Subject: Floor-cleaning robot for our night crews

Hello,

We clean supermarkets, clinics and offices under contract. Crews are short at night, so we want a self-driving robot that sweeps, vacuums and washes hard floors. We would take 2,000 a year, run them ourselves and pay for every repair. We aim at about €9,000 each.

The aisles are 900 mm wide and it must turn on the spot in them. Keep it within 650 mm long, 560 mm wide and 660 mm high, and under 65 kg empty. It carries up to 12 kg of water and dirt, climbs 8° ramps and crosses 10 mm door sills. Some sites have open stairs, so it must stop before an edge. It must also hold on a ramp with a flat battery.

It should sweep a path of at least 440 mm, wash at least 270 mm, and wash 400 m² an hour. Our floor suppliers allow no more than 10 litres of water an hour. We want at least 45 minutes of washing between dock visits, and 2.5 hours on a charge at an average draw of 400 W.

The docking stations are settled. The robot backs onto them. Two charge contacts stand 157 mm above the floor, 27 mm either side of the centre, and give 29.5 V at up to 20 A. At the same height, a 16 mm fresh-water coupling sits 114 mm to the robot's left and a 22 mm drain coupling 114 mm to its right. All of them can reach 25 mm in past the robot's rearmost edge.

Cleaners should change whatever wears on the floor without tools. A technician should be able to swap the battery on site without taking the outer covers off. The machine must meet IEC 63327.

Regards,
Head of Equipment

The designer's answer:

**What the ramps, sills and stairs ask for**

I budget 53.8 kg empty, so 65.8 kg laden. An 8° ramp then pulls with 65.8 × 9.81 × sin 8° = 90 N, and rolling adds about 13 N. At 0.8 m/s a 300 mm washing width covers 0.8 × 0.3 × 3,600 = 864 m² an hour before overlap and turns. That is about twice the target.

**Wheels between the two cleaning heads**

Dry dirt must be gone before water arrives, so a roller brush with suction runs ahead of a roller mop. The squeegee behind the mop reaches into the wheel tracks, so the tyres should run ahead of it, or they mark the damp floor.

I compare two axle positions. With the axle behind both heads, about 200 mm behind the middle, the side brushes swing on a radius of √(410² + 164²) + 84 = 526 mm. That needs a 1,050 mm aisle. With the axle between the heads, 47 mm behind the middle, the radius is 389 mm and the circle 778 mm. The axle goes between them.

The battery also fits between the heads, low down. A deck 250 mm above the floor carries the tanks, with the dust box between them. At 600 mm overall, that leaves the tanks about 270 mm, under a lid with the lidar turret above it.

**Driving, holding and seeing an edge**

Geared motors would be cheap to buy, but their gears wear and the customer pays for repairs. I use gearless 140 mm hub motors. Two at 5 N m give 10 / 0.07 = 143 N against 103 N on the ramp.

Rigid axles would lose grip when the heads press down, so each wheel swings on a steel arm. Its spring gives 9.4 N/mm × 14 mm = 132 N, and the arm's 90:57 leverage puts about 208 N on the tyre.

Each hub has a spring-applied 8 N m brake that closes when power fails. Together they hold 229 N, 2.5 times the ramp's pull. Two forward sensors watch the floor 370 mm ahead of the castor. Going down the ramp from 0.8 m/s, the brakes need 0.64 / (2 × 139 / 65.8) = 0.15 m, if the tyres grip.

A castor carries the front. A sprung ball, 8 mm off a level floor, stops the robot rearing on ramps. Its spring gives 82 to 128 N, and the ball is rated at 20 kg.

**Pressing two rollers evenly**

A head on a swinging arm would change the squeegee's angle as it moves. Each head instead hangs on two vertical 10 mm rods in 55 mm ball bushes. A stepper with a self-locking screw moves a yoke from 8 mm down to 20 mm up, and springs press the head.

Fully pressed, the brush springs give 2 × 2.2 × 11 = 48 N and the mop springs 2 × 7.2 × 9 = 130 N. The lift is rated at 120 N with a 200 N peak, so 130 N would use the peak rating briefly, and then the screw holds.

In use the robot rises a little on its wheel springs, so I estimate only up to 84 N on the mop's pile. At a friction of 0.4 that asks 84 × 0.4 × 0.032 = 1.1 N m, and the motor gives 0.7 × 2 = 1.4 N m, or about 1.3 after the belt's losses, which leaves 0.2 N m for the scraper that wrings the pile. The scraper's drag must be measured; if it is higher, the mop has to press less. The brush at an estimated 73 N and 0.2 asks 0.47 N m of 0.57. The side brushes, with perhaps 5 N on the bristles, ask 5 × 0.3 × 0.084 = 0.13 N m of 0.9.

**Water out, dirt back**

A metering pump feeds 0.15 L/min, or 9 L an hour. A pump on the return side would clog with hair and lint. A small wet-vacuum blower instead holds the recovery tank under suction, and dirty water rises through a 19 mm hose without passing a pump.

Two different tanks would need two moulds. The price aim decides for one rotationally moulded polyethylene body, 374 × 124 mm, bored differently for clean and dirty water. The clean tank holds about 9.9 L at its sensor and the recovery tank about 8.3 L. Both plug onto probes and lift straight out.

**Steel inside, mouldings outside**

A moulded chassis over 550 mm long would need a large tool. At 2,000 a year and this price I choose laser-cut, bent and powder-coated sheet: a 4 mm S355 base, with walls and deck of 2 mm S235. It wants flat blanks, simple bends and clinch nuts.

The skins are ABS with mostly 3 mm walls. Each is shaped to leave its mould in one direction, with drafted bosses. The hoods are aluminium extrusions, so lip slots and screw ports come with the section. Glued lips would have to be cut and scraped off, so each rubber lip has a hooked edge that slides in its slot, and the end plates close the slot's ends. Their end plates are laser-cut stainless steel. One nylon end block serves all four roller ends, and one yoke serves both heads.

**Power that fails safe**

Eight iron phosphate cells give 25.6 V × 40 Ah = 1,024 Wh. They are full at 8 × 3.65 = 29.2 V, so the dock's 29.5 V suits them only if the pack's protection board ends the charge. That board should be the last guard, not the only one, so a transistor switch on the power board ends the charge at 29.2 V. The dock feeds it, so it also guards a robot that is switched off. The model shows the boards bare, without their parts. Both break contacts of the stop button drop a contactor that feeds every motor but the lidar's and holds the brakes off. The computer stays on. The charge contacts are dead away from the dock.

Motors, lidar, cameras, blowers, pump and battery are bought. Cables run beside the battery and pass through the base and the deck in grommets. The recovery hose rises through a slot in the base in one free loop of 76 mm radius, which takes up the head's 28 mm of travel.

**Building it and reaching the wear parts**

Wheels, castor and heads go onto the base from below, and the bumper from the front. Front wall, lifts, side frames, deck and rear wall follow, then the front and side skins. Battery, hatch, blower, tanks and dust box go in from above, so they come out the same way under the open lid. Lid, rear covers, rollers, skirts and side brushes come last.

The left skirt, and for the mop the rear one too, pulls off its magnets. Each roller's end plate then comes off two thumb screws and two pins, and the roller slides out to the left. The lips, wetted, slide out the same way.

Hex screws and plain nuts would ask for tools at the side brushes and the squeegee. So each side brush hangs on a thumb screw with a 46 mm neck, which brings its head down to where fingers reach it. The squeegee blade is held by thumb screws, with a knurled nut at each end, and each rubber end shoe pulls off two pins.

**Check against the brief**

- Size: met. 584 mm long over the bristles, 507 mm wide over the camera pods, 600 mm high.
- Empty mass: met, 53.8 kg as budgeted, with 11 kg to spare.
- Turning in 900 mm: met, 778 mm.
- 12 kg payload: met; the drive and brake figures include it.
- 8° ramp: to be tested where the ramp starts with a sharp edge. The pull suffices, 143 N against 103 N with the heads raised. 192 mm behind the axle, the raised mop's end plates need 192 × tan 8° = 27 mm. A straight foot would clear the floor by only 24 mm, so theirs rises at 8° behind the end block and clears it by 28 mm. The rubber end shoes hang at 21 mm and must bend by about 4 mm; whether they bend clear must be tested. The cut also leaves up to 8 mm under the plates in the suction channel, where a straight foot would leave 4 mm, so whether the squeegee still sucks to its ends must be tested too. Grip on wet floors is to be tested.
- Holding with a flat battery: met on brake torque, 229 N against 90 N; the tyres' grip on a wet ramp is to be tested.
- 10 mm sills: to be tested. Raised heads clear them. A fully pressed head uses up its 12 mm float after 4 mm of sill, so the robot must lift both first. From rest at a square edge, the drive wheels need up to 65.8 × 9.81 × 0.036 = 23 N m, against 10 rated and 24 at peak, so the robot may need a run-up.
- Stopping at edges: to be tested; 0.15 m of braking plus reaction, within 370 mm.
- Sweeping and washing widths: met, 496 and 300 mm. About 100 mm beside a wall stays unwashed.
- 400 m² an hour: to be tested, from 864 m² in theory.
- Water rate: met, 9 L an hour.
- 45 minutes between dock visits: met, 8.3 / 0.15 = 55 minutes even if all the water returns.
- 2.5 hours at 400 W: to be tested. A new pack gives 1,024 / 400 = 2.56 hours, with no reserve for ageing. Once it has lost 3% it falls short, so a larger pack is needed, unless the customer means the 2.5 hours for a new one; that is still to be asked. The blowers and roller motors alone are rated at 515 W, so they must run throttled.
- Dock: met in position; charging is to be tested, with the switch's cut-off at 29.2 V. Contacts and couplings sit at the given places, about 18 mm in from the rearmost edge.
- Tool-free wear parts: met for rollers, side brushes, squeegee blade, lips and end shoes. Thumb screws, knurled nuts, pins and slots hold them. Open for tyres, castor wheel and tail ball, which wear too but need tools: they must get tool-free fixings, or the customer must agree to leave them to a technician.
- Battery swap: met, with hand tools and the covers on.
- IEC 63327: to be tested.
- Price: not costed. Parts, tooling and assembly must be priced at 2,000 a year before release. The single tank mould, sheet frame, shared yoke and shared end block serve it.

Two other weak spots remain. Empty, the mass centre lies only an estimated 22 mm ahead of the axle, so the robot must start gently and leans on its tail ball on ramps. A blocked hose could put the blower's full 10 kPa on the recovery tank's flanks, and that needs a test.

design.py (build123d, millimetres) builds the pieces and their assembly, and ends with product, the parts list, where each made piece names the folder of its shop programs. Part 1 of 6:

FILE: design.py
import math
from functools import cache

from build123d import *


# Plan of the skirt: bowed ends, round corners, straight flanks. The shells are set in from it.
LENGTH, WIDTH, HEIGHT = 580, 500, 600
CORNER_R, BOW_R = 72, 520
WALL = 3
SEAM = 0.6
DRAFT = 1
# Skirt, bumper and silver shells: rows of (z, how far in from the plan)
SKIRT_Z0, SKIRT_Z1, BAND_Z0, BAND_Z1 = 27, 116, 39, 101
SKIRT_ROWS = [(SKIRT_Z0, 8), (BAND_Z0, 0), (BAND_Z1, 0), (SKIRT_Z1, 7)]
FLUTE_Z0, FLUTE_Z1, FLUTE_DEEP, FLUTE_SHORT, SKIRT_NOTCH_L, SKIRT_NOTCH_H = 64, 72, 0.6, 10, 18, 1.5
BUMPER_END, SKIRT_FRONT, SKIRT_REAR = -191, -183, 190
BUMPER_TAB_W = 32
SILVER_Z0, LEAN = SKIRT_Z1 + 1, 1.3
SILVER_FOOT_Z, SILVER_IN = 130, 11.5
TRIM_ROWS = [(SILVER_Z0, 8), (123, 10.5), (SILVER_FOOT_Z, SILVER_IN), (139, 12), (147, 21.5)]
TRIM_END, REAR_HALF = -184, 198
EDGE_FOOT, EDGE_LEAN, EDGE_R0, EDGE_R1, EDGE_BEVEL = (-137, 147), 19.5, 36, 18, 6
# Black front shell: it leans back, then flares out under the brow
FRONT_Z0, FRONT_Z1, FRONT_NOSE, FRONT_HALF, NOSE_LEAN, FLANK_LEAN = 122, 490, -270.5, 231, 2.5, 1.5
FLARE_Z, NOSE_FLARE, FLANK_FLARE = 375, 19, 3
FRONT_R, FRONT_BOW, FRONT_LAP = 50, 490, 12
WINDOW_W, WINDOW_H, WINDOW_Z, WINDOW_R, WINDOW_T, WINDOW_LEDGE = 278, 150, 286, 10, 1.5, 9
SLOT_W, SLOT_H, SLOT_Z, SLOT_X = 76, 16, 413, -252
EYE_D, EYE_Z, EYE_X = 8, 453, -257
# Corner nooks: the back wall's edges, and how roof, floor and sides open toward the front
NOOK_X, NOOK_Y0, NOOK_Y1, NOOK_Z0, NOOK_Z1, NOOK_TOP, NOOK_ROOF, NOOK_FLOOR, NOOK_INNER, NOOK_OUTER = -214, 167, 199, 429, 446, 453, 35, 12, 22, 40
SONAR_AT, FRONT_DROP_Y, FRONT_DROP_OUT, FRONT_DROP_D = (189, 437.5), 174, 8.5, 8  # a drop sensor looks out of the roof, at the floor 370 ahead of the castor
# The top rises toward the rear; heights in it are measured from its own plane
TOP_Z, TOP_TILT = 490, 3
TOP = Plane(Location((0, 0, TOP_Z), (0, -TOP_TILT, 0)))
RIM_H, BROW_H0, BROW_H1, STEP_X0, STEP_X1, STEP_R = 9.5, -9, 22.5, -37, -9, 20
# Rim and lid: rows of (height, nose x, tail x, half width, corner radius)
RIM_ROWS = [(BROW_H0, -269.5, 269.5, 229.5, 51), (4.5, -271.5, 270.5, 231, 52), (BROW_H1, -254, 266, 226, 52)]
WELL_ROWS = [(RIM_H, -243, 260, 216, 46), (BROW_H1 + 1, -244, 261, 217, 46)]
RIM_SEAM, LID_LIFT, LID_FOOT_X, LID_FOOT_HALF = 2, 2, (47, 82, 158), 18
LID_WALL_ROWS = [(RIM_H, -254, 269, 229, 52), (26.5, -251, 265, 225, 52)]
LID_H, DOME_W, DOME_POWER = 48, 100, 2.8
LID_END, LID_GAP, TONGUE_X, TONGUE_HALF, TONGUE_R = 195, 5, 42, 52, 30
SCALLOP_X, SCALLOP_Y, EAR_AT, EAR_Y, EAR_W, EAR_T = 154, 227, (162, 15), 222.4, 12, 6  # a screw in a scallop of each flank goes into an ear of the hinge
LID_GRIP_X = (-165, -105)  # floor of the finger notch in the brow's right flank
# On the flanks: places are (x, z)
STRIP_AT, STRIP_LEAN, STRIP_L, STRIP_W = (-22, 338), 21, 254, 12
POD_AT, POD_SLOPE, POD_L, POD_W, POD_H = (145, 386), 53, 126, 32, 20
POD_WALL, POD_TOP_L, POD_R, POD_MOUTH, POD_SCREWS = 2.5, 96, 16, -5, ((-41, 6), (41, 6))
INLAY_L, INLAY_W, INLAY_T = 76, 15, 1
LIGHT_L, LIGHT_W, LIGHT_SCREW = 286, 20, 136
# Turret and stop button
TURRET_X, NECK_Z0, NECK_Z1, NECK_D0, NECK_D1, CAP_Z, CAP_D, COLLAR_D = 180, 548, 577, 60, 51, 589, 92, 88
STOP_X, STOP_RISE, STOP_WELL_D = 85, 27, 62
STOP_H = LID_H + 4 - STOP_RISE
CAP_SNAP_Z, CAP_BARB, CAP_LUGS, CAP_LUG_W = 0.9, 0.4, 3, 8
SONAR_D, LIGHT_DEEP, INLAY_V, BEACON_W = 14, 10, 4.5, 16

# Frame
BASE_Z, BASE_T, END_T, PLATE_T, SHEET, BASE_IN = 100, 4, 4, 3, 2, 13
BASE_TOP = BASE_Z + BASE_T
SIDE_Y, SIDE_X0, SIDE_X1, FRONT_X, REAR_X, DECK_Z = 200, -170, 185, -212, 224, 250
PILOT_D, BOSS_D, M3_CLEAR, M4_CLEAR, M6_CLEAR = 3.4, 8.4, 3.4, 4.5, 6.6
CLINCH_M4, CLINCH_M6 = 5.4, 8.7  # holes of self-clinching nuts


def pairs(places):
    """Each (x, y) on the left and on the right."""
    return [(x, side * y) for x, y in places for side in (-1, 1)]


# Screw places
FRONT_BOSSES = [(y, z) for y in (-158, 158) for z in (285, 395)]
TRIM_BOSSES, TRIM_SPACER = [(-120, 131), (120, 131)], 20
SIDE_BOSSES = [(0, 285), (165, 285), (48, 458), (145, 458)]
REAR_WELLS = [(y, z) for y in (-138, 138) for z in (205, 450)]
SKIRT_TABS, REAR_TABS, TAB_T = [(-140, 231), (165, 231)], [(259, 110)], 2.8
SKIRT_MAGNETS_X, REAR_MAGNET, MAGNET_D, MAGNET_T = (-75, 135), (272, 60), 12, 3  # the skirts pull off by hand, for changing the rollers
SIDE_FEET, FRONT_FEET, REAR_FEET = [(-158, 211), (-50, 211), (140, 211), (176, 211)], [(-198, 62), (-198, 131)], [(236, 18), (236, 112)]
DECK_SIDE_X, DECK_SIDE_Z, DECK_END_Y, DECK_END_Z = (-140, 10, 160), 237, (-115, 115), 261
BROW_SCREWS, REAR_RIM_SCREWS, COVER_SCREWS, TONGUE_SCREWS = [(-130, 210.5), (-40, 210.5), (-200, 100)], [(18, 210.5), (160, 210.5)], [(236, 114)], [(62, 37)]
REAR_WAY, WAY_D, BASE_WAY_D, SWITCH_WAY_X, HOSE_WAY_Y = (202, 52), 20, 14, -240, -182
# Wheels and their arms
WHEEL_X, WHEEL_D, WHEEL_W, WHEEL_Y, AXLE_D, AXLE_FLATS = 47, 140, 42, 186, 12, 10
WHEEL_R = WHEEL_D / 2
ARM_L, ARM_Y, ARM_W, ARM_T, ARM_DROP, ARM_TAIL, ARM_LOBE = 57, 147, 46, 4, 26, 108, 11
PIVOT_X, PIVOT_D, PIVOT_W, PIVOT_SCREWS = WHEEL_X - ARM_L, 10, 54.8, pairs([(-3, 14.5), (21, 14.5)])
ARM_SPRING_X, ARM_SPRING_D, ARM_SPRING_WIRE, ARM_BOLT_L, BUMP_X = 90, 26, 3, 70, 101
SPACER_D, SPACER_WALL = 18, 2.5
ARM_SPRING_L = BASE_Z - WHEEL_R + ARM_DROP - ARM_T
ARM_DROOP, ARM_BUMP, WHEEL_LEAD, WHEEL_WAY_D = -8, 8.4, (102.5, 173.5), 11
BRAKE_D, BRAKE_L, DRUM_R, DRUM_OUT = 90, 18, 49, 8  # the spring-applied brake, in a drum on the inner side of each hub
CASTOR_X, CASTOR_D, CASTOR_W, CASTOR_TRAIL, CASTOR_HOLES = -195, 75, 25, 30, (61.5, 51.5)
# Tail ball: it clears a level floor, and its spring keeps the robot from rearing on a slope
TAIL_X, TAIL_GAP, TAIL_BALL_D, TAIL_BALL_H, TAIL_ROD_D, TAIL_LOBE = 267, 8, 22, 29.5, 12, 13
GUIDE_L, GUIDE_PITCH, GUIDE_FOOT = 40, 34, 5
TAIL_Z0 = TAIL_GAP + TAIL_BALL_H
TAIL_TRAVEL = BASE_Z - GUIDE_L - TAIL_Z0
# Side brushes
SWEEP_X, SWEEP_Y, SWEEP_R, TUFTS, TUFT_D, TUFT_SLOPE, TUFT_BEND, TUFT_ROOT = -210, 164, 84, 12, 2.6, 40, 40, (27, 29)
HUB_TOP, HUB_SEAT, HUB_WALL, SWEEP_PCD, TUFT_DEEP = 98, 83, 5, 29, 8
# Cleaning heads; their own origin lies on the roller's axis
BRUSH_X, MOP_X, ROLLER_D, ROLLER_L = -66, 184, 64, 300
ROLLER_R = ROLLER_D / 2
HOOD_HALF, HOOD_IN, HOOD_TOP, HOOD_FOOT, HOOD_SHOULDER = 166, 35, 42.5, -22, 20
BLOCK_W, BLOCK_T, BLOCK_SEAT, BLOCK_Z0, BLOCK_Z1, BLOCK_SCREWS = 54, 15, 6, -28, 18, [(-17, -18), (17, -18)]
BEARING_D, BEARING_W, BEARING_OUT = 22, 7, 3  # two in each block; the first stands out of it, into the end plate
RAMP_FOOT, RAMP_H, RAMP_SLOPE = -30, 16, 30  # the end plates ride up on sills
PORT_TAP, IDLE_PIN_D, IDLE_PIN_HOLE, IDLE_PIN_L, IDLE_PIN_DEEP = 8, 4, 4.2, 16, 10  # the idle plates hang on two pins and two thumb screws
BELT_PITCH, BELT_TEETH, BELT_W, ROLLER_TEETH, MOTOR_TEETH, BELT_C, BELT_LEAN = 3, 75, 9, 40, 20, 66.8, 37  # HTD 3M
MOTOR_AT = (-BELT_C * math.sin(math.radians(BELT_LEAN)), BELT_C * math.cos(math.radians(BELT_LEAN)))
MOTOR_PCD, BELT_TAKE_UP, GUARD_DEEP, GUARD_EAR, GUARD_EAR_T, PULLEY_L = 35, 1.6, 24.5, 31, 2, 20.2
PLATE_Y = HOOD_HALF + END_T
# Mop: the pile runs from the floor up the rear to the scraper, then under the jets. What is wrung out falls ahead of the suction channel
DRIP_AT, DRIP_D, DRIP_Y, JET_D = (-15, 34.5), 6, -180, 0.6
SCRAPER_X, SCRAPER_Z, SCRAPER_T, SCRAPER_W = 14, 26.5, 1.5, 12  # it sinks 2 into the pile
CHANNEL_X0, CHANNEL_X1, CHANNEL_Z0, CHANNEL_Z1, LIP_SLOT = 37.2, 56, -23, -2, 5
GATES, GATE_PITCH, GATE_W, GATE_H = 16, 20, 3, 2  # small, so that the air runs fast along the whole channel
SHOE_L, SHOE_WALL, SHOE_GAP, PLATE_STEP_Z = 24, 6, 1, -16.5  # a shoe carries the channel on to each end of the blade
SHOE_PINS_X, SHOE_PIN_Z, SHOE_PIN_D = (38.2, 47), -20, 3  # each shoe is pushed onto two pins in its end plate
LIP_HOOK, LIP_HOOK_H, FOOT_SLOPE = 1.2, 2, 8  # the lips' hooked edge; the mop's end plates rise toward the rear, to clear the foot of a ramp
# The pickup rises from the middle of the channel, and ends level, toward the right, under the base
PICKUP_X, PICKUP_Y, PICKUP_D, PICKUP_WALL, PICKUP_R, PICKUP_RUN_Z, PICKUP_LEAD = (CHANNEL_X0 + CHANNEL_X1) / 2, 90, 16, 1, 32, 34, 0.5
# From there its hose rises to the inlet socket in one free loop, which takes up the head's travel and touches nothing
LOOP_Y, LOOP_LEG, LOOP_BEND = 162, 50, 4  # its lower corner; its upper corner, from the barb; its radius, in diameters
LOOP_SLOT_AT, LOOP_SLOT_L, LOOP_SLOT_W, LOOP_SLOT_TURN = (228, 150), 26, 36, 100
# Squeegee, in heights over the floor: the blade is cut 2.7 longer than its room, so its lip lies over and presses with about 16 N
BLADE_L, BLADE_H, BLADE_T, BLADE_FREE, BLADE_KNEE, BLADE_BEND, BLADE_LEAN = 2 * (PLATE_Y + SHOE_L), 36, 2, 14, 8.5, 5, 60
BLADE_SCREWS_Y, BLADE_ENDS_Y, BLADE_SCREW_Z, BLADE_TAP = (-158, -55, 55, 158), (-180, 180), 23, 7.5
# Lifts
ROD_Y, ROD_D, SEAT_Z, YOKE_Z, LIFT_UP, LIFT_PRESS = 100, 10, 162, 189, 20, 8
BUSH_D, BUSH_L, BUSH_PITCH, BUSH_FLANGE = 19, 55, 29, 6  # linear ball bushes; the pilot is as long as the flange is thick
FLOAT, LIFT_STOP_Y, HOME_GAP = 12, -70, 1
YOKE_W, YOKE_T = 62, 4
ROD_SCREW_L, ROD_SCREW_HEAD, TOMMY_D = 16, 13.5, 3
LEAD_Y, LEAD_L, LEAD_PITCH, NUT_PCD, NEMA_PITCH, HOME_Y = 17, 103, 2, 16, 31, -152
PIPE_Y, PIPE_D, SPIGOT_D, PIPE_Z0, PIPE_Z1, SPIGOT_Z1, COLLAR_PITCH, COLLAR_TURN = -30, 36, 32, 118, 280, 136, 56, 50
PIPE_WALL, SPIGOT_WALL, COLLAR_L, SOCKET_T, SOCKET_PITCH, GASKET_T = 1.5, 1.5, 14, 4, 40, 8
# Bumper slides, lid hinges, pull rod
BUMPER_PIN_Y, BUMPER_PIN_Z, BUMPER_BOSS_X, BUMPER_PIN_L, BUMPER_SPRING_L = 108, 72, -258, 60, 18
BUMPER_TRAVEL = SKIRT_FRONT - BUMPER_END
BUMPER_FEET, BUMPER_YAW = [(-228, 100), (-228, 116)], 4
SWITCH_TURN, SWITCH_PITCH, SWITCH_WAY_Y, PAD_L, PAD_W, PAD_T = 5, 9.5, 42, 24, 11, 12
PAD_R = BOW_R - WALL - 0.15
SWITCH_R = PAD_R - PAD_T - 11.35  # the lever, 11.2 from the screws, trips after 2.4; the foam takes the rest of the travel
HINGE_X, HINGE_H, HINGE_Y, HINGE_W, HINGE_D, LEAF_T = 216, 20, 192, 24, 18, 3
LEAF_Y, LEAF_W = 204, 14  # the leaf steps outward, past the tank
HINGE_LID_SCREWS, HINGE_RIM_SCREWS, LID_OPEN = [(144, LEAF_Y), (186, LEAF_Y)], [(211, 146), (211, 164)], 88
PULL_X, PULL_Y, PULL_D, PULL_BUSH, PULL_TOP, PULL_R, PULL_PIN_Z, PULL_WALL = 242, 72, 15.9, 16, 539, 32, 115, 1.5  # 5/8 inch tube
PULL_FOOT, BEAM_Z, BEAM_SCREW_DROP, BEAM_END_X, BEAM_WALL_Y = BASE_TOP + SHEET, (380, 480), 16, (166, 178), (-35, 35)
REAR_WALL_HALF, REAR_WAIST_HALF, REAR_FOOT_HALF = 150, 132, 124
PULL_TRAVEL = BEAM_Z[0] - PLATE_T - 3 - PULL_PIN_Z
# Tanks. One mould makes both: a low foot at each end, four ribs in each flank, and a top that lies 19 under the lid's crown
TANK_X0, TANK_X1, TANK_Y0, TANK_Y1, TANK_TOP_H, TANK_R, TANK_WALL = -182, 192, 67, 191, 29, 7, 3.5
TANK_X, TANK_Y, TANK_W = (TANK_X0 + TANK_X1) / 2, (TANK_Y0 + TANK_Y1) / 2, TANK_Y1 - TANK_Y0
TANK_FOOT_H, TANK_FOOT_L, TANK_FOOT_SLOPE = 5, 15, 35
RIB_X, RIBS, RIB_PITCH, RIB_Z0, RIB_Z1, RIB_W, RIB_DEEP, RIB_SLOPE = -21.5, 4, 67, 22, 238, 8, 12, 55
TANK_MOUTH_D, FILL_MOUTH_X, POUR_MOUTH_X, TANK_PORT_X, TANK_PORT_D = 100, 129, -119, 141, 24
HANDLE_PITCH, HANDLE_L, HANDLE_T, BAIL_W, BAIL_H, BAIL_D, RIVET_NUT_D = 80, 124, 1.5, 100, 42, 7, 6
# Two pipes rise in the recovery tank: water comes in by the outer one, past a flap and a strainer; air leaves by the inner one, past a float
TANK_PIPE_X, TANK_PIPE_Y, TANK_PIPE_D, TANK_PIPE_WALL, TANK_PIPE_H, TANK_PIPE_LEAD = 148, 36, 32, 2, 237, 30.5
HEAD_W, HEAD_H, HEAD_WALL, HEAD_SOCKET, HEAD_REACH, FLOAT_D, FLOAT_SEAT_D, FLOAT_RISE, STRAINER_L, FLAP_OPEN = 35, 15, 1.5, 5, 38, 30, 24, 22, 120, 70
PIP_D, PIP_H, PIP_DROP = 2, 0.5, 2.5
# Each tank plugs onto a probe, and the recovery tank's pipes onto two spigots. Their O-rings (bore, cord) seal radially, and need no clamp
PROBE_D, PROBE_BORE, PROBE_RING, PROBE_RING_Z, PROBE_H = 17.6, 12, (14.5, 2), 10.5, 22
NOZZLE_D, NOZZLE_BORE, NOZZLE_RING, NOZZLE_RING_Z, NOZZLE_H = 27.4, 18, (23, 3), 20, 32
TRAY_H, TRAY_OVER, TRAY_IN, TRAY_WALL, TRAY_SEAT, TRAY_HOLE_D, DRIP_RING_D = 12, 3, 1.5, 2, 3, 30, 36
TRAY_X0, TRAY_X1, TRAY_PADS, TRAY_BEAD_L, TRAY_BEAD_H = TANK_X0 - 6, TANK_X1 + TRAY_OVER, [(-170, 35), (180, 35)], 220, 4.6
DRAIN_X, DRAIN_D, DRAIN_L, CUP_L, DRAIN_WAYS = 175, 7, 12, 22, [(181, -131), (181, 143)]
TANK_Z = DECK_Z + TRAY_SEAT
TANK_TOP = Plane(TOP.offset(TANK_TOP_H).origin - Vector(0, 0, TANK_Z), TOP.x_dir, TOP.z_dir)
# Water, air and dock
RECOVERY_AT, RECOVERY_D, RECOVERY_L, RECOVERY_PITCH, EXHAUST_DROP = (TANK_PIPE_X, TANK_Y - TANK_PIPE_Y), 45, 72, 56, 62
INLET_AT, INLET_PITCH, INLET_TURN, INLET_DROP, INLET_BARB, INLET_SLOPE, INLET_SWIVEL = (TANK_PIPE_X, TANK_Y + TANK_PIPE_Y), 42, -45, 14, 30, 45, 12
HOSE_D, DRAIN_HOSE_D, HOSE_HOLE_D, EXHAUST_WAY = 19, 16, 24, (140, 4)
BIN_X0, BIN_X1, BIN_HALF, BIN_H, BIN_WALL = -186, 38.4, 63, 226, 3
BIN_LEAD, BIN_LEAD_H, BIN_EAR_W, BIN_EAR_H, FINGER_D, FINGER_Y, FINGER_Z = 4, 12, 84, 42, 22, 16, 25
BOX_STOPS, BOX_STOP_D, BOX_STOP_L = [(-40, 392), (40, 392)], 14, 25.3
BULKHEAD_X, BULKHEAD_FEET, BLOWER_Z, BLOWER_PCD = 42, [(55, 53)], 372, 102
GRILLE_R, GRILLE_SLOT, GRILLE_PITCH, GRILLE_SLOTS = 26.5, 5, 7, 7
DOCK_Z, DOCK_W, DOCK_H, DOCK_X, DOCK_DEEP, CONTACT_Y, DOCK_WELL_Y, PORT_Y = 157, 268, 44, 269, 16, 27, 50, 114
RECEIVERS, RECEIVER_D = [(-14, 13), (14, 13)], 8
PANEL_D, DRAIN_PORT_D, PANEL_NUT_H = 16, 22, 3  # M16 x 1 barrels of the power button and the fill port, M22 x 1 of the drain port
VENT_Z, VENT_PITCH, VENT_ROWS, VENT_L, VENT_W = 350, 12, 9, 70, 5
# Bought units on the frame: (x, y, pitch of their two screws along y)
CONTACTOR, FUSE_BOX, WHEEL_DRIVER, COMPUTER = (-133, 0, 56), (-152, 100, 76), (-137, -100, 108), (150, 0, 112)
CLEAN_PUMP, VALVE = (138, -45, 52), (TANK_PORT_X + 10, -TANK_Y, 34)
BASE_UNITS = (CONTACTOR, FUSE_BOX, WHEEL_DRIVER, CLEAN_PUMP, VALVE)
BATTERY_X, BATTERY_SIZE, BATTERY_RISE = 38.5, (140, 320, 132), 9
BATTERY_FEET = [(BATTERY_X + side * 16, 167) for side in (-1, 1)]
PLUG_Y, PLUG_H, PLUG_SIZE, PLUG_IN, PLUG_POLES = 136, 115, (44, 38, 16), 14, 24  # the battery's plug
# The battery's hatch is screwed to two ledges under the deck. Plug and fuses are reached by an opening under the right tray
HATCH_L, HATCH_W, HATCH_LIP, HATCH_SCREW_X, HATCH_SCREW_Y = 150, 361, 14, 54, 172
LEDGE_L, LEDGE_Y0, LEDGE_Y1, LEDGE_NOTCH, LEDGE_STUD_X, LEDGE_STUD_Y = 136, 165, 193.5, (64, 178), 45, 187.5
SERVICE_AT, SERVICE_SIZE = (-106, 127), (104, 110)
# Drop sensors: one ahead of each tyre's outer edge and two behind
SIDE_DROP, REAR_DROP, DROP_Z, BARREL_L = (-112, 227), (260, 42), 76, 44
DISPLAY_POSTS, CAMERA_POSTS, EYE_POSTS = [(y, z) for y in (-100, 100) for z in (228, 344)], [(-22.5, SLOT_Z), (22.5, SLOT_Z)], [(-13, EYE_Z), (13, EYE_Z)]
BOARD_L, BOARD_W, BOARD_T, BOARD_Y, BOARD_Z, BOARD_STANDOFF = 130, 100, 1.6, 70, 191, 8
BOARD_PROPS = [(4, -28), (-11, 28)]
BOARD_HOLES = [(u * (BOARD_L / 2 - 5), v * (BOARD_W / 2 - 5)) for u in (-1, 1) for v in (-1, 1)]
LIDAR_Z, LIDAR_SCREWS, LIDAR_WAY, SPEAKER_AT = 510, [(TURRET_X, -19), (TURRET_X, 19)], 18, (-85, 452)
LIDAR_BOOT_D, SHELF_ROOT, SHELF_W = 8, 96, 64
LEVEL_X, LEVEL_L, LEVEL_W, LEVELS = 118, 34, 20, [(-1, 275), (-1, 503), (1, 471)]  # (side, z): clean tank empty, clean tank full, recovery tank full
# Where the leads plug into the boards, (u, v) from a board's middle
POWER_PLUGS = {"drive": (-42, -40), "feed": (-4, -40), "plus": (11, -40), "charge plus": (46, -40), "minus": (54, 30), "charge minus": (54, 12),
               "control": (-52, 4), "blower": (-35, 4), "mop motor": (-19, 4), "brush motor": (-3, 4), "recovery": (13, 4),
               "link": (-40.5, 42), "coil": (-20, 42), "stop": (-8, 42), "power button": (6, 42), "computer": (20, 42)}
CONTROL_PLUGS = {"left sonar": (-46, 42), "left light": (-32, 42), "computer": (-20, 42), "wheel driver": (-7, 42), "right light": (5, 42), "right sonar": (18, 42), "link": (41, 42),
                 "left side brush": (-55, 26), "valve": (-39, 26), "metering pump": (-27, 26), "right side brush": (-7, 26), "mop lift": (12, 26), "brush lift": (33, 26), "supply": (55, 26),
                 "brush home": (-47, -42), "mop home": (-34, -42), "left rear drop": (-21, -42), "right rear drop": (-8, -42), "left front drop": (6, -42), "left bumper": (19, -42), "right bumper": (31, -42), "right front drop": (45, -42),
                 "left side drop": (-52, -24), "right side drop": (-52, -11), "battery": (-17, 6)}
LIGHT_PLUG = -105


def tan(degrees):
    return math.tan(math.radians(degrees))


def plan(z, nose, tail, half, r, bow, taper=None):
    """A level outline with bowed ends and round corners; with a taper the flanks widen toward a square tail."""
    swing = math.degrees(math.asin((half - r) / (bow - r)))
    reach = bow - (bow - r) * math.cos(math.radians(swing))

    def corner(centre_x, side, angle):
        return Vector(centre_x - r * math.cos(math.radians(angle)), side * (half - r + r * math.sin(math.radians(angle))), z)

    def end(x, centre_x, angles):
        left, right = ([corner(centre_x, side, a) for a in angles] for side in (-1, 1))
        return [Edge.make_three_point_arc(*left[::-1]), Edge.make_three_point_arc(left[0], (x, 0, z), right[0]), Edge.make_three_point_arc(*right)], left[2], right[2]

    front, a, b = end(nose, nose + reach, (swing, 55, 90 - (taper or 0)))
    if taper is None:
        rear, c, d = end(tail, tail - reach, (180 - swing, 125, 90))
    else:
        wide = b.Y + (tail - b.X) * tan(taper)
        c, d = Vector(tail, -wide, z), Vector(tail, wide, z)
        rear = [Edge.make_line(c, d)]
    return Wire([*front, Edge.make_line(b, d), *rear, Edge.make_line(c, a)])


def ring(rows, wall=0.0, past=0.0):
    """A solid on the skirt's plan through rows of (z, inset), less a wall; it runs straight on past both ends."""
    lean = [abs(b[1] - a[1]) / (b[0] - a[0]) for a, b in zip(rows, rows[1:])]
    rows = [(z, d + wall * math.hypot(1, (p + q) / 2)) for (z, d), p, q in zip(rows, lean[:1] + lean, lean + lean[-1:])]
    if past:
        rows = [(rows[0][0] - past, rows[0][1]), *rows, (rows[-1][0] + past, rows[-1][1])]
    return Solid.make_loft([plan(z, d - LENGTH / 2, LENGTH / 2 - d, WIDTH / 2 - d, CORNER_R - d, BOW_R - d) for z, d in rows], ruled=True)


def silver_inset(z):
    return SILVER_IN + (z - SILVER_FOOT_Z) * tan(LEAN)


@cache
def silver_body(wall=0.0, past=0.0):
    return ring([*TRIM_ROWS[:3], (HEIGHT - 40, silver_inset(HEIGHT - 40))], wall, past)


@cache
def front_body(wall=0.0):
    sections = []
    for k in range(17):
        rise = k * (FRONT_Z1 - FRONT_Z0) / 16
        flare = max(0, (FRONT_Z0 + rise - FLARE_Z) / (FRONT_Z1 - FLARE_Z)) ** 2
        nose, half = FRONT_NOSE + rise * tan(NOSE_LEAN) - flare * NOSE_FLARE, FRONT_HALF - rise * tan(FLANK_LEAN) + flare * FLANK_FLARE
        sections.append(plan(FRONT_Z0 + rise, nose + wall, 20 + wall, half - wall, FRONT_R - wall, FRONT_BOW - wall, DRAFT - 0.3 * flare))
    return Solid.make_loft(sections)


def top_body(rows, wall=0.0, drop=0.0, ruled=True):
    return Solid.make_loft([plan(h - drop, nose + wall, tail - wall, half - wall, r - wall, FRONT_BOW - wall) for h, nose, tail, half, r in rows], ruled=ruled)


def span(x0, x1, y0, y1, z0, z1):
    """A block between the given faces."""
    return Solid.make_box(abs(x1 - x0), abs(y1 - y0), abs(z1 - z0), Plane((min(x0, x1), min(y0, y1), min(z0, z1))))


def rod(start, way, d, length, taper=0.0):
    """A cylinder, or a cone that narrows by the taper (degrees a side), from a point along a direction."""
    place = Plane(origin=start, z_dir=way)
    return Solid.make_cone(d / 2, d / 2 - length * tan(taper), length, place) if taper else Solid.make_cylinder(d / 2, length, place)


def rounded_outline(corners):
    """A face from corners (u, v) or (u, v, radius)."""
    face = Face(Wire.make_polygon([c[:2] for c in corners]))
    for u, v, r in (c for c in corners if len(c) > 2):
        face = face.fillet_2d(r, [face.vertices().sort_by_distance((u, v, 0))[0]])
    return face


def prism(corners, plane, z0, z1):
    return Solid.extrude(plane.offset(z0) * rounded_outline(corners), plane.z_dir * (z1 - z0))


def funnel(plane, *levels):
    """A solid through rounded rectangles (height, length, width, radius) that are centred on a plane's normal."""
    faces = [plane.offset(h) * rounded_outline([(u * l / 2, v * w / 2, r) for u, v in ((-1, -1), (1, -1), (1, 1), (-1, 1))]) for h, l, w, r in levels]
    return Solid.make_loft([f.outer_wire() for f in faces], ruled=True)


def facing_front(x, y, z):
    return Plane((x, y, z), (0, -1, 0), (-1, 0, 0))


def flank(x=0.0, z=0.0, turn=0.0):
    """The left shell's outer face: u runs to the rear, v up, and the normal points out."""
    plane = Plane((x, silver_inset(z) - WIDTH / 2, z), (1, 0, 0), (0, -1, tan(LEAN)))
    return Plane(plane.location * Rot(0, 0, turn))


def edge_x(z):
    return EDGE_FOOT[0] + (z - EDGE_FOOT[1]) * tan(EDGE_LEAN)


def screw_boss(top, way, length, reach, d=BOSS_D, pilot=PILOT_D):
    """A drafted, cored boss that runs from its top face into the wall; reach is the room that it may fill."""
    return (rod(top, way, d, length, -0.7) & reach[0]) - (rod(top, way, pilot + 0.1, length, 0.6) & reach[1])


def slotted_tab(place, length):
    """A drafted, gusseted lug under the base plate; its slot opens toward the mould's core, and slides onto a shoulder screw."""
    slope = tan(0.6)
    ends = [place * Wire.make_polygon([(u, -w, (u - 6) * slope), (u, w, (u - 6) * slope), (u, w, -TAB_T - u * slope), (u, -w, -TAB_T - u * slope)]) for u, w in ((-5, 10), (length, 13))]
    with BuildPart() as tab:
        add(Solid.make_loft(ends, ruled=True))
        for v in (-8.5, 8.5):  # gussets
            add(Solid.make_loft([place * Wire.make_polygon([(u, v - w, -1), (u, v + w, -1), (u, v + w, -deep), (u, v - w, -deep)]) for u, w, deep in ((-3, 0.75, WALL + 0.5), (length, 1.1, 30))], ruled=True))
        add(prism([(-6, -3.8), (2.9, -2.5, 2.4), (2.9, 2.5, 2.4), (-6, 3.8)], Plane(place), -5, 1), mode=Mode.SUBTRACT)
    return tab.part


def turned(profile):
    """A solid of revolution about z from corners (radius, height) or (radius, height, fillet)."""
    return Solid.revolve(Plane.XZ * rounded_outline(profile), 360, Axis.Z)


def tube(bore, d, z0, z1):
    return turned([(bore / 2, z0), (d / 2, z0), (d / 2, z1), (bore / 2, z1)])


def flange(root, out, up, width, leg, t=SHEET, angle=90, inner=None):
    """A bend, of inner radius t if none is given, and a straight leg. root: the middle of the plate's edge, on the face outside the bend."""
    plane, inner = Plane(root, out, Vector(out).cross(Vector(up))), inner or t
    outer = inner + t
    arc = lambda r, a: Vector(r * math.sin(math.radians(a)), outer - r * math.cos(math.radians(a)))
    way = Vector(math.cos(math.radians(angle)), math.sin(math.radians(angle))) * leg
    corners = [arc(outer, angle), arc(outer, angle) + way, arc(inner, angle) + way, arc(inner, angle)]
    edges = [Edge.make_three_point_arc(*[arc(r, a) for a in (0, angle / 2, angle)]) for r in (inner, outer)]
    edges += [Edge.make_line(a, b) for a, b in [*zip(corners, corners[1:]), (arc(inner, 0), arc(outer, 0))]]
    return Solid.extrude(plane.offset(-width / 2) * Face(Wire(edges)), plane.z_dir * width)


PITCH = {2: 0.4, 3: 0.5, 4: 0.7, 6: 1, 8: 1.25, 12: 1}  # M12 is the fine thread of the sensor barrels


def drill_depth(d, tap):
    """To the point of the core drill, under a blind thread."""
    return round(tap + 2.5 * PITCH[d] + 0.3 * (d - PITCH[d]), 1)


def blind_thread(point, way, d, tap):
    core, deep = round(d - PITCH[d], 1) / 2, drill_depth(d, tap)
    return Plane(point, z_dir=way) * turned([(0, 0), (d / 2, 0), (d / 2, tap), (core, tap), (core, deep - 0.6 * core), (0, deep)])


def holes(points, way, d, depth=6.0):
    """Cuts holes into the piece in hand, each reaching the depth to both sides of its point."""
    add([rod(Vector(p) - Vector(way).normalized() * depth, way, d, 2 * depth) for p in points], mode=Mode.SUBTRACT)


def mirrored(piece):
    with BuildPart() as other:
        add(mirror(piece, Plane.XZ, mode=Mode.PRIVATE))
    return other.part


def bolt_circle(d, count=4, start=45, centre=(0, 0)):
    return [(centre[0] + d / 2 * math.cos(a), centre[1] + d / 2 * math.sin(a)) for a in (math.radians(start + 360 * k / count) for k in range(count))]


def ears(unit):
    x, y, pitch = unit
    return [(x, y - pitch / 2), (x, y + pitch / 2)]


def on_top(x, y, h):
    return TOP.from_local_coords((x, y, h))


X, Y, Z = Vector(1, 0, 0), Vector(0, 1, 0), Vector(0, 0, 1)


# ---- Skin ----


@cache
def skirt_body(wall=0.0, past=0.0):
    return ring(SKIRT_ROWS, wall, past)


def flute(x0, x1):
    """It runs round the skirts at half height, and ends short of the seams at x0 and x1."""
    z0, z1, slope = FLUTE_Z0, FLUTE_Z1, 2.5
    floor = ring([(z0 - 1, -1 / slope), (z0 + slope * FLUTE_DEEP, FLUTE_DEEP), (z1 - slope * FLUTE_DEEP, FLUTE_DEEP), (z1 + 1, -1 / slope)])
    a, b, r = x0 + FLUTE_SHORT, x1 - FLUTE_SHORT, (z1 - z0) / 2
    return prism([(a, z0 - 0.5, r), (b, z0 - 0.5, r), (b, z1 + 0.5, r), (a, z1 + 0.5, r)], Plane.XZ, -WIDTH, WIDTH) - floor


def bumper_tab(wall=0.0):
    return funnel(facing_front(-LENGTH / 2 + wall + 0.3, 0, (SKIRT_Z0 + BAND_Z0) / 2 + 3), (-16, BUMPER_TAB_W + 1 - 2 * wall, 18 - 2 * wall, 1), (0, BUMPER_TAB_W - 2 * wall, 17.4 - 2 * wall, 1))


def make_bumper():
    with BuildPart() as bumper:
        add(skirt_body())
        add(bumper_tab())
        add(skirt_body(WALL, 5), mode=Mode.SUBTRACT)
        add(bumper_tab(WALL), mode=Mode.SUBTRACT)
        add(span(-LENGTH, BUMPER_END, -WIDTH, WIDTH, 0, HEIGHT), mode=Mode.INTERSECT)
        add(flute(-LENGTH, BUMPER_END), mode=Mode.SUBTRACT)
        for side in (-1, 1):  # bosses for the brass inserts of the two slide pins
            add(screw_boss((BUMPER_BOSS_X, side * BUMPER_PIN_Y, BUMPER_PIN_Z), (-1, 0, 0), 30, (skirt_body(1.5), skirt_body(WALL + 0.5)), 13, 7))
    return bumper.part


def skirt_magnets():
    """Where they lie on the base's edge, and the way out."""
    z = BASE_Z + BASE_T / 2
    return [((x, side * (WIDTH / 2 - BASE_IN), z), Y * side) for side in (-1, 1) for x in SKIRT_MAGNETS_X] + [((x, y, z), X) for x, y in pairs([REAR_MAGNET])]


def magnet_boss(point, way):
    return screw_boss(point, way, 16, (skirt_body(1.5), skirt_body(WALL)), MAGNET_D + 3.6, MAGNET_D - 1.6) - rod(point, way, MAGNET_D + 0.1, MAGNET_T)


def make_left_skirt():
    with BuildPart() as skirt:
        add(skirt_body())
        add(skirt_body(WALL, 5), mode=Mode.SUBTRACT)
        add(span(SKIRT_FRONT, SKIRT_REAR, -WIDTH, 0, 0, HEIGHT), mode=Mode.INTERSECT)
        add(flute(SKIRT_FRONT, SKIRT_REAR), mode=Mode.SUBTRACT)
        add(span(SKIRT_FRONT, SKIRT_FRONT + SKIRT_NOTCH_L, -WIDTH, 0, SKIRT_Z1 - SKIRT_NOTCH_H, HEIGHT), mode=Mode.SUBTRACT)
        for x, y in SKIRT_TABS:
            add(slotted_tab(Location((x, -y, BASE_Z), (0, 0, -90)), WIDTH / 2 - y - 1.5))
        add([magnet_boss(*place) for place in skirt_magnets()[:2]])
    return skirt.part


def make_right_skirt():
    return mirrored(make_left_skirt())


def make_rear_skirt():
    with BuildPart() as skirt:
        add(skirt_body())
        add(skirt_body(WALL, 5), mode=Mode.SUBTRACT)
        add(span(SKIRT_REAR + 2 * SEAM, LENGTH, -WIDTH, WIDTH, BAND_Z0 + 2, HEIGHT), mode=Mode.INTERSECT)
        add(flute(SKIRT_REAR, LENGTH), mode=Mode.SUBTRACT)
        for x, y in pairs(REAR_TABS):
            add(slotted_tab(Location((x, y, BASE_Z), (0, 0, 0)), 26) & skirt_body(1.5))
        add([magnet_boss(*place) for place in skirt_magnets()[4:]])
    return skirt.part


def make_front_trim():
    with BuildPart() as trim:
        add(ring(TRIM_ROWS))
        add(ring(TRIM_ROWS, WALL - 0.5, 5), mode=Mode.SUBTRACT)
        add(span(-LENGTH, TRIM_END, -WIDTH, WIDTH, 0, HEIGHT), mode=Mode.INTERSECT)
        for y, z in TRIM_BOSSES:
            add(screw_boss((FRONT_X - TRIM_SPACER, y, z), -X, 50, (ring(TRIM_ROWS, 1.2), ring(TRIM_ROWS, WALL))))
    return trim.part


def nook(side, wall=0.0):
    sections = []
    for out in (-wall, 36):
        grow = lambda slope: out * tan(slope) + wall / math.cos(math.radians(slope))
        y1, z0, z1 = NOOK_Y1 + grow(NOOK_OUTER), NOOK_Z0 - grow(NOOK_FLOOR), NOOK_Z1 + grow(NOOK_ROOF)
        corners = [(NOOK_Y0 - grow(NOOK_INNER), z0), (y1, z0), (y1, z1), (NOOK_Y0 - grow(NOOK_INNER / 3), z1)]
        sections.append((Plane.YZ.offset(NOOK_X - out) * rounded_outline([(side * y, z, 2.5 + wall) for y, z in corners])).outer_wire())
    lintel = [(NOOK_X - out, NOOK_TOP + wall + out * tan(3)) for out in (-10, 40)]
    return Solid.make_loft(sections, ruled=True) & prism([*lintel, *[(x, NOOK_Z0 - 20) for x, z in lintel[::-1]]], Plane.XZ, -WIDTH, WIDTH)


def front_drop_seat(side):
    """On the roof of a nook; the normal runs down the sensor's beam."""
    return Plane(Location((NOOK_X, side * FRONT_DROP_Y, NOOK_Z1), (0, NOOK_ROOF + 180, 0)) * Pos(FRONT_DROP_OUT, 0, 0))


def face_openings(wall=0.0):
    """The camera slot, the small camera's eye and the two corner nooks, as hollows grown by a wall."""
    grow = 2 * wall
    slot = funnel(facing_front(SLOT_X + wall, 0, SLOT_Z), (0, SLOT_W + grow / 2, SLOT_H + grow / 2, 7), (14 + wall, SLOT_W + 26 + 2 * grow, SLOT_H + 22 + 2 * grow, 18))
    eye = rod((EYE_X + wall, 0, EYE_Z), (-1, 0, 0), EYE_D + 2 + grow * 0.7, 16 + wall, -27)
    return [slot, eye, nook(-1, wall), nook(1, wall)]


def window_prism(grow):
    return funnel(facing_front(-225, 0, WINDOW_Z), *[(h, WINDOW_W + 2 * grow, WINDOW_H + 2 * grow, max(WINDOW_R + grow, 4)) for h in (0, 60)])


def front_shell_blank():
    z0 = TRIM_ROWS[-1][0] + SEAM / 2
    x1 = edge_x(TOP_Z + BROW_H0) + FRONT_LAP
    top = [(x, TOP_Z + BROW_H0 - SEAM / 2 + x * tan(TOP_TILT)) for x in (x1, -LENGTH / 2)]
    with BuildPart() as shell:
        add(front_body() - front_body(WALL))
        add(prism([(-LENGTH / 2, z0), (edge_x(z0) + FRONT_LAP, z0), *top], Plane.XZ, -WIDTH, WIDTH), mode=Mode.INTERSECT)
        for lining in face_openings(WALL - 0.5):
            add(lining & front_body(1))
        add(face_openings(), mode=Mode.SUBTRACT)
        add(window_prism(0.3) - front_body(WINDOW_T + 0.1), mode=Mode.SUBTRACT)  # seat of the window
        add(window_prism(-WINDOW_LEDGE), mode=Mode.SUBTRACT)
        add(funnel(facing_front(SLOT_X + 5, 0, SLOT_Z), (0, SLOT_W - 3, SLOT_H - 3, 6), (8, SLOT_W - 3, SLOT_H - 3, 6)), mode=Mode.SUBTRACT)
        add(rod((EYE_X + 5, 0, EYE_Z), (-1, 0, 0), EYE_D, 8), mode=Mode.SUBTRACT)
        for y, z in [(side * SONAR_AT[0], SONAR_AT[1]) for side in (-1, 1)]:
            add(rod((NOOK_X + 5, y, z), (-1, 0, 0), SONAR_D + 0.1, 5), mode=Mode.SUBTRACT)
        for y, z in FRONT_BOSSES:
            add(screw_boss((FRONT_X, y, z), (-1, 0, 0), 45, (front_body(1.5), front_body(WALL + 0.5))))
    return shell.part


def make_front_shell():
    with BuildPart() as shell:
        add(front_shell_blank())
        for seat in map(front_drop_seat, (-1, 1)):
            holes([seat.origin], seat.z_dir, FRONT_DROP_D + 0.1, WALL)
    return shell.part


def make_face_window():
    with BuildPart() as window:
        add(window_prism(0))
        add(front_body(), mode=Mode.INTERSECT)
        add(front_body(WINDOW_T), mode=Mode.SUBTRACT)
    return window.part


def black_field(wall=0.0):
    """What the silver shell leaves to the black one; its sloping rim is the bevel of the silver edge."""
    sections = []
    for depth in (-16, 2):
        back = (depth + 7.5) * EDGE_BEVEL / 7.5 + 1.25 * wall
        z, shift = EDGE_FOOT[1] - back, back / math.cos(math.radians(EDGE_LEAN))
        outline = rounded_outline([(-LENGTH / 2, z), (edge_x(z) + shift, z, EDGE_R0 + back), (edge_x(530) + shift, 530), (-LENGTH / 2, 530)])
        sections.append((flank().offset(depth) * outline).outer_wire())
    return Solid.make_loft(sections, ruled=True)


def silver_outline(grow=0.0):
    """The left shell as seen from the side."""
    top = lambda x: TOP_Z - SEAM / 2 + grow + x * tan(TOP_TILT)
    x = edge_x(top(-15)) - grow
    return prism([(TRIM_END + SEAM, 0), (LENGTH, 0), (LENGTH, top(LENGTH)), (x, top(x), EDGE_R1), (edge_x(200) - grow - 2, 200), (TRIM_END + SEAM, 200)], Plane.XZ, REAR_HALF + SEAM, WIDTH)


def strip_plane():
    return flank(*STRIP_AT, 90 - STRIP_LEAN)


def pod_plane():
    return flank(*POD_AT, -POD_SLOPE)


def make_left_shell():
    strip, pod = strip_plane(), pod_plane()
    with BuildPart() as shell:
        add((silver_body() & silver_outline()) - black_field())
        add(silver_body(WALL, 5) - black_field(WALL), mode=Mode.SUBTRACT)
        add(front_shell_room(), mode=Mode.SUBTRACT)
        add(black_field_floor(), mode=Mode.SUBTRACT)
        add(funnel(strip, (-5, STRIP_L + 0.4, STRIP_W + 0.4, 6), (-1, STRIP_L + 0.4, STRIP_W + 0.4, 6), (1, STRIP_L + 4, STRIP_W + 4, 7.8)), mode=Mode.SUBTRACT)
        add(funnel(pod.shift_origin(pod.from_local_coords((0, 5, 0))), (-5, 62, 15, 2), (1, 62, 15, 2)), mode=Mode.SUBTRACT)  # opening for the side camera
        for u, v in POD_SCREWS:
            add(rod(pod.from_local_coords((u, v, 1)), (0, 1, 0), M3_CLEAR, 6), mode=Mode.SUBTRACT)
        reach = (silver_body(1.5), silver_body(WALL + 0.5))
        for x, z in SIDE_BOSSES:
            add(screw_boss((x, -SIDE_Y, z), (0, -1, 0), 45, reach))
        for u in (-LIGHT_SCREW, LIGHT_SCREW):
            add(light_boss(strip.from_local_coords((u, 0, -LIGHT_DEEP))))
    return shell.part


def light_boss(top):
    return screw_boss(top, -Vector(0, 1, -tan(LEAN)), 12, (silver_body(1.5), silver_body(WALL - 0.5)), 6.4, 2.3)


def front_shell_room():
    return front_body(-0.4) & span(-LENGTH, LENGTH, -WIDTH, 0, EDGE_FOOT[1] - 1, HEIGHT)

def black_field_floor():
    """Trims the bevel's foot where it meets the trim."""
    return prism([(-LENGTH / 2, SILVER_FOOT_Z), (-60, SILVER_FOOT_Z), (60, 530), (-LENGTH / 2, 530)], flank(), -30, -8)


def make_right_shell():
    return mirrored(make_left_shell())


def rear_well(y, z, wall=0.0):
    return rod((REAR_X + WALL - wall * 1.2, y, z), (1, 0, 0), 11 + 2 * wall, 50, -1.5)


def make_rear_shell():
    with BuildPart() as shell:
        add(silver_body() - silver_body(WALL, 5))
        add(prism([(200, 0), (LENGTH, 0), *[(x, TOP_Z - SEAM / 2 + x * tan(TOP_TILT)) for x in (LENGTH, 200)]], Plane.XZ, -REAR_HALF, REAR_HALF), mode=Mode.INTERSECT)
        for y, z in REAR_WELLS:
            add(rear_well(y, z, 2.5) & silver_body(1))
            add([rear_well(y, z), rod((REAR_X - 1, y, z), (1, 0, 0), M4_CLEAR, 6)], mode=Mode.SUBTRACT)
        with BuildSketch(Plane.YZ.offset(REAR_X + 26)):
            with Locations((0, VENT_Z)), GridLocations(VENT_L + 10, VENT_PITCH, 3, VENT_ROWS):
                SlotOverall(VENT_L, VENT_W)
            with Locations((0, DOCK_Z)):
                RectangleRounded(DOCK_W + 2, DOCK_H + 2, 9)
        extrude(amount=50, mode=Mode.SUBTRACT)
    return shell.part


def step_prism(low, high, back=0.0):
    """All that lies under the step in the line between rim and lid."""
    return prism([(-LENGTH, -30), (LENGTH, -30), (LENGTH, low), (STEP_X1 - back, low, STEP_R), (STEP_X0 - back, high, STEP_R), (-LENGTH, high)], Plane.XZ, -WIDTH, WIDTH)


def lid_grip(wall=0.0):
    """The notch in the right flank that lets the fingers under the lid"""
    (x0, x1), top = LID_GRIP_X, BROW_H1 + 1
    run, grow = top - RIM_H + wall, wall * tan(22.5)
    return prism([(x0 - grow - run, top), (x0 - grow, RIM_H - wall), (x1 + grow, RIM_H - wall), (x1 + grow + run, top)], Plane.XZ, -WIDTH, -SIDE_Y)


def rim_room(wall):
    """The hollow under the rim."""
    (h0, *low), (h1, *crease), (h2, *high) = RIM_ROWS
    inset = lambda row, d: (row[0] + d, row[1] - d, row[2] - d, row[3] - d)
    room = top_body([(h0 - 5, *inset(low, wall * 0.6)), (h1, *inset(crease, wall * 1.35)), (h2, *inset(high, wall * 1.3))])
    well = top_body([(h, *inset(row, -wall)) for h, *row in WELL_ROWS], drop=wall) + span(-1, 1, -1, 1, 15, 40)
    return (room & step_prism(RIM_H - wall + 0.01, BROW_H1 - wall, wall * 0.3)) - well - lid_grip(wall)


@cache
def rim_ring():
    with BuildPart() as rim:
        add(top_body(RIM_ROWS) & step_prism(RIM_H, BROW_H1))
        add([top_body(WELL_ROWS), lid_grip()], mode=Mode.SUBTRACT)
        add(rim_room(WALL), mode=Mode.SUBTRACT)
        add(prism([(-20, -12), (LENGTH, -12), (LENGTH, 0), (-16, 0, EDGE_R1 - 2)], Plane.XZ, -WIDTH, WIDTH), mode=Mode.SUBTRACT)  # clears the silver shells
        x0, x1, y0, y1 = TRAY_X0 - 1.5, TRAY_X1 + 2.5, TANK_Y0 - 6, TANK_Y1 + 6
        notch = [(LEVEL_X + side * (LEVEL_L / 2 + 4 + back), y, 2) for side in (-1, 1) for back, y in ((2, y1), (0, SIDE_Y + 2))[::-side]]  # for the frame's tab
        half = [(x0, y1, 10), *notch, (x1, y1, 10), (x1, y0, 10), (BIN_X1 + 6, y0, 6)]
        add(prism([*half, *[(u, -v, r) for u, v, r in half[::-1]]], Plane.XY, 0, 15), mode=Mode.SUBTRACT)  # opening for tanks and dust box
        with Locations(*[(x, y, RIM_H) for x, y in pairs(BROW_SCREWS + REAR_RIM_SCREWS + HINGE_RIM_SCREWS + TONGUE_SCREWS)]):
            Hole(M4_CLEAR / 2, WALL + 1)
    return rim.part


def make_brow():
    with BuildPart() as brow:
        add(rim_ring() & span(-LENGTH, RIM_SEAM, -WIDTH, WIDTH, -30, 60))
    return brow.part


def make_rear_rim():
    with BuildPart() as rim:
        add(rim_ring() & span(RIM_SEAM + SEAM / 2, LENGTH, -WIDTH, WIDTH, -30, 60))
        for x, y in pairs(COVER_SCREWS):
            add(rod((x, y, RIM_H - 1), (0, 0, -1), BOSS_D, 10, 0.6))
            add(rod((x, y, RIM_H), (0, 0, -1), PILOT_D, 12), mode=Mode.SUBTRACT)
        with BuildSketch():
            with Locations((TURRET_X + 6, 0)):
                RectangleRounded(84, SHELF_W + 8, 4)
            with Locations((REAR_X - 10, 0)):
                RectangleRounded(36, SHELF_ROOT + 6, 4)
            with Locations((STOP_X, 0)):
                Circle(22)
            with Locations((PULL_X + 1, -PULL_Y), (PULL_X + 1, PULL_Y)):
                Circle(PULL_D / 2 + 2.5)
        extrude(amount=15, mode=Mode.SUBTRACT)
    return rim.part


@cache
def lid_body(wall=0.0):
    (h, *foot), crease = LID_WALL_ROWS
    low, nose, tail, half, r = crease
    steps = [k / 8 for k in range(8)]
    dome = [(LID_H - (LID_H - low) * (1 - u) ** DOME_POWER, nose + DOME_W * u, tail - DOME_W * u, half - DOME_W * u, r + 8 * u) for u in steps]
    return top_body([(h - 2 * wall, *foot), crease], wall, wall * 0.85) + top_body(dome, wall, wall * 0.85, ruled=False)


def tongue(grow=0.0):
    """Plan of the fixed rear cover, with the tongue that carries turret and stop button."""
    half = [(TONGUE_X - grow, TONGUE_HALF + grow, 30), (LID_END + LID_GAP * (not grow), TONGUE_HALF + grow, TONGUE_R), (LID_END + LID_GAP * (not grow), WIDTH), (LENGTH, WIDTH)]
    return prism([*half, *[(c[0], -c[1], *c[2:]) for c in half[::-1]]], Plane.XY, 0, 70)


def under_lid():
    """All that lies below the lid's edge, which stands on five low feet."""
    x0, x1, x2 = LID_FOOT_X
    feet = [span(x0, x1, -WIDTH, WIDTH, RIM_H, 30), span(x2, LENGTH, -WIDTH, WIDTH, RIM_H, 30), span(-LENGTH, -200, -LID_FOOT_HALF, LID_FOOT_HALF, BROW_H1, 30)]
    return step_prism(RIM_H + LID_LIFT, BROW_H1 + LID_LIFT) - feet


def lid_blank():
    (x, h), floor = EAR_AT, RIM_H + LID_LIFT
    with BuildPart() as lid:
        add(lid_body() - lid_body(WALL))
        add(tongue(2), mode=Mode.SUBTRACT)
        for side in (-1, 1):
            add(span(x - EAR_W / 2, x + EAR_W / 2, side * EAR_Y, side * SCALLOP_Y, floor, floor + 13) & lid_body(1))  # seat of the hinge's ear
            add(prism([(SCALLOP_X - 3, side * (SCALLOP_Y + 4)), (SCALLOP_X + 2, side * SCALLOP_Y, 5), (LENGTH, side * SCALLOP_Y), (LENGTH, side * (SCALLOP_Y + 4))], Plane.XY, floor, LID_H), mode=Mode.SUBTRACT)
        add(under_lid(), mode=Mode.SUBTRACT)
        for x, y in pairs(HINGE_LID_SCREWS):
            add(screw_boss((x, y, HINGE_H + LEAF_T), Z, 25, (lid_body(1.5), lid_body(WALL - 0.5))))
    return lid.part


def ear_screws():
    return [Vector(EAR_AT[0], side * SCALLOP_Y, EAR_AT[1]) for side in (-1, 1)]


def make_lid():
    with BuildPart() as lid:
        add(lid_blank())
        holes(ear_screws(), Y, M3_CLEAR)
    return lid.part


def cover_wells(wall=0.0):
    """The dish of the stop button and the four screw wells; the front two stand on the bulkhead and carry a blow on the button."""
    wells = [rod((x, y, RIM_H + WALL - wall * 1.2), (0, 0, 1), 10 + 2 * wall, 45, -1.5) for x, y in pairs(COVER_SCREWS + TONGUE_SCREWS)]
    return [rod((STOP_X, 0, STOP_H - wall), (0, 0, 1), STOP_WELL_D - 14 + 1.6 * wall, 30, -17), *wells]


def turret_pad(wall=0.0):
    return rod((TURRET_X + 3, 0, LID_H - wall * 0.85 + 0.3), (0, 0, -1), COLLAR_D + 2 - 2 * wall, 14, -8)


def make_rear_cover():
    with BuildPart() as cover:
        add([lid_body(), turret_pad()])
        add([lid_body(WALL), turret_pad(WALL)], mode=Mode.SUBTRACT)
        add(tongue() & span(0, LENGTH, HINGE_W / 2 + 2 - HINGE_Y, HINGE_Y - HINGE_W / 2 - 2, 0, 70), mode=Mode.INTERSECT)
        add(prism([(PULL_X - 10, -PULL_Y - 13, 8), (LENGTH, -PULL_Y - 13), (LENGTH, PULL_Y + 13), (PULL_X - 10, PULL_Y + 13, 8)], Plane.XY, 0, 70), mode=Mode.SUBTRACT)  # bay of the pull rod
        for lining in cover_wells(2.5):
            add(lining & lid_body(1))
        add(cover_wells(), mode=Mode.SUBTRACT)
        for x, y, d in [(TURRET_X + 3, 0, NECK_D0 + 10), (STOP_X, 0, 16.2), *[(x, y, M4_CLEAR) for x, y in pairs(COVER_SCREWS + TONGUE_SCREWS)]]:
            add(rod((x, y, RIM_H - 1), (0, 0, 1), d, 60), mode=Mode.SUBTRACT)
    return cover.part


def pod_hump(wall=0.0):
    """The corners of the pod's outline as seen from its mouth."""
    slope = (POD_L - POD_TOP_L) / 2 / POD_H
    foot, top = POD_L / 2 - 1.25 * wall + slope * wall, POD_TOP_L / 2 - 0.5 * wall
    return [(-foot, -wall), (foot, -wall), (top, POD_H - wall, POD_R - wall), (-top, POD_H - wall, POD_R - wall)]


def pod_room(wall):
    return prism(pod_hump(wall), Plane.XZ, -POD_W, POD_W) & prism([(-POD_W, -5), (POD_W / 2 - wall + 0.5, -5), (POD_W / 2 - 2 - wall, POD_H), (-POD_W, POD_H)], Plane.YZ, -POD_L, POD_L)


def pod_side_view():
    return prism([(-POD_W / 2, 0), (POD_W / 2, 0), (POD_W / 2 - 2, POD_H), (POD_MOUTH, POD_H)], Plane.YZ, -POD_L, POD_L)
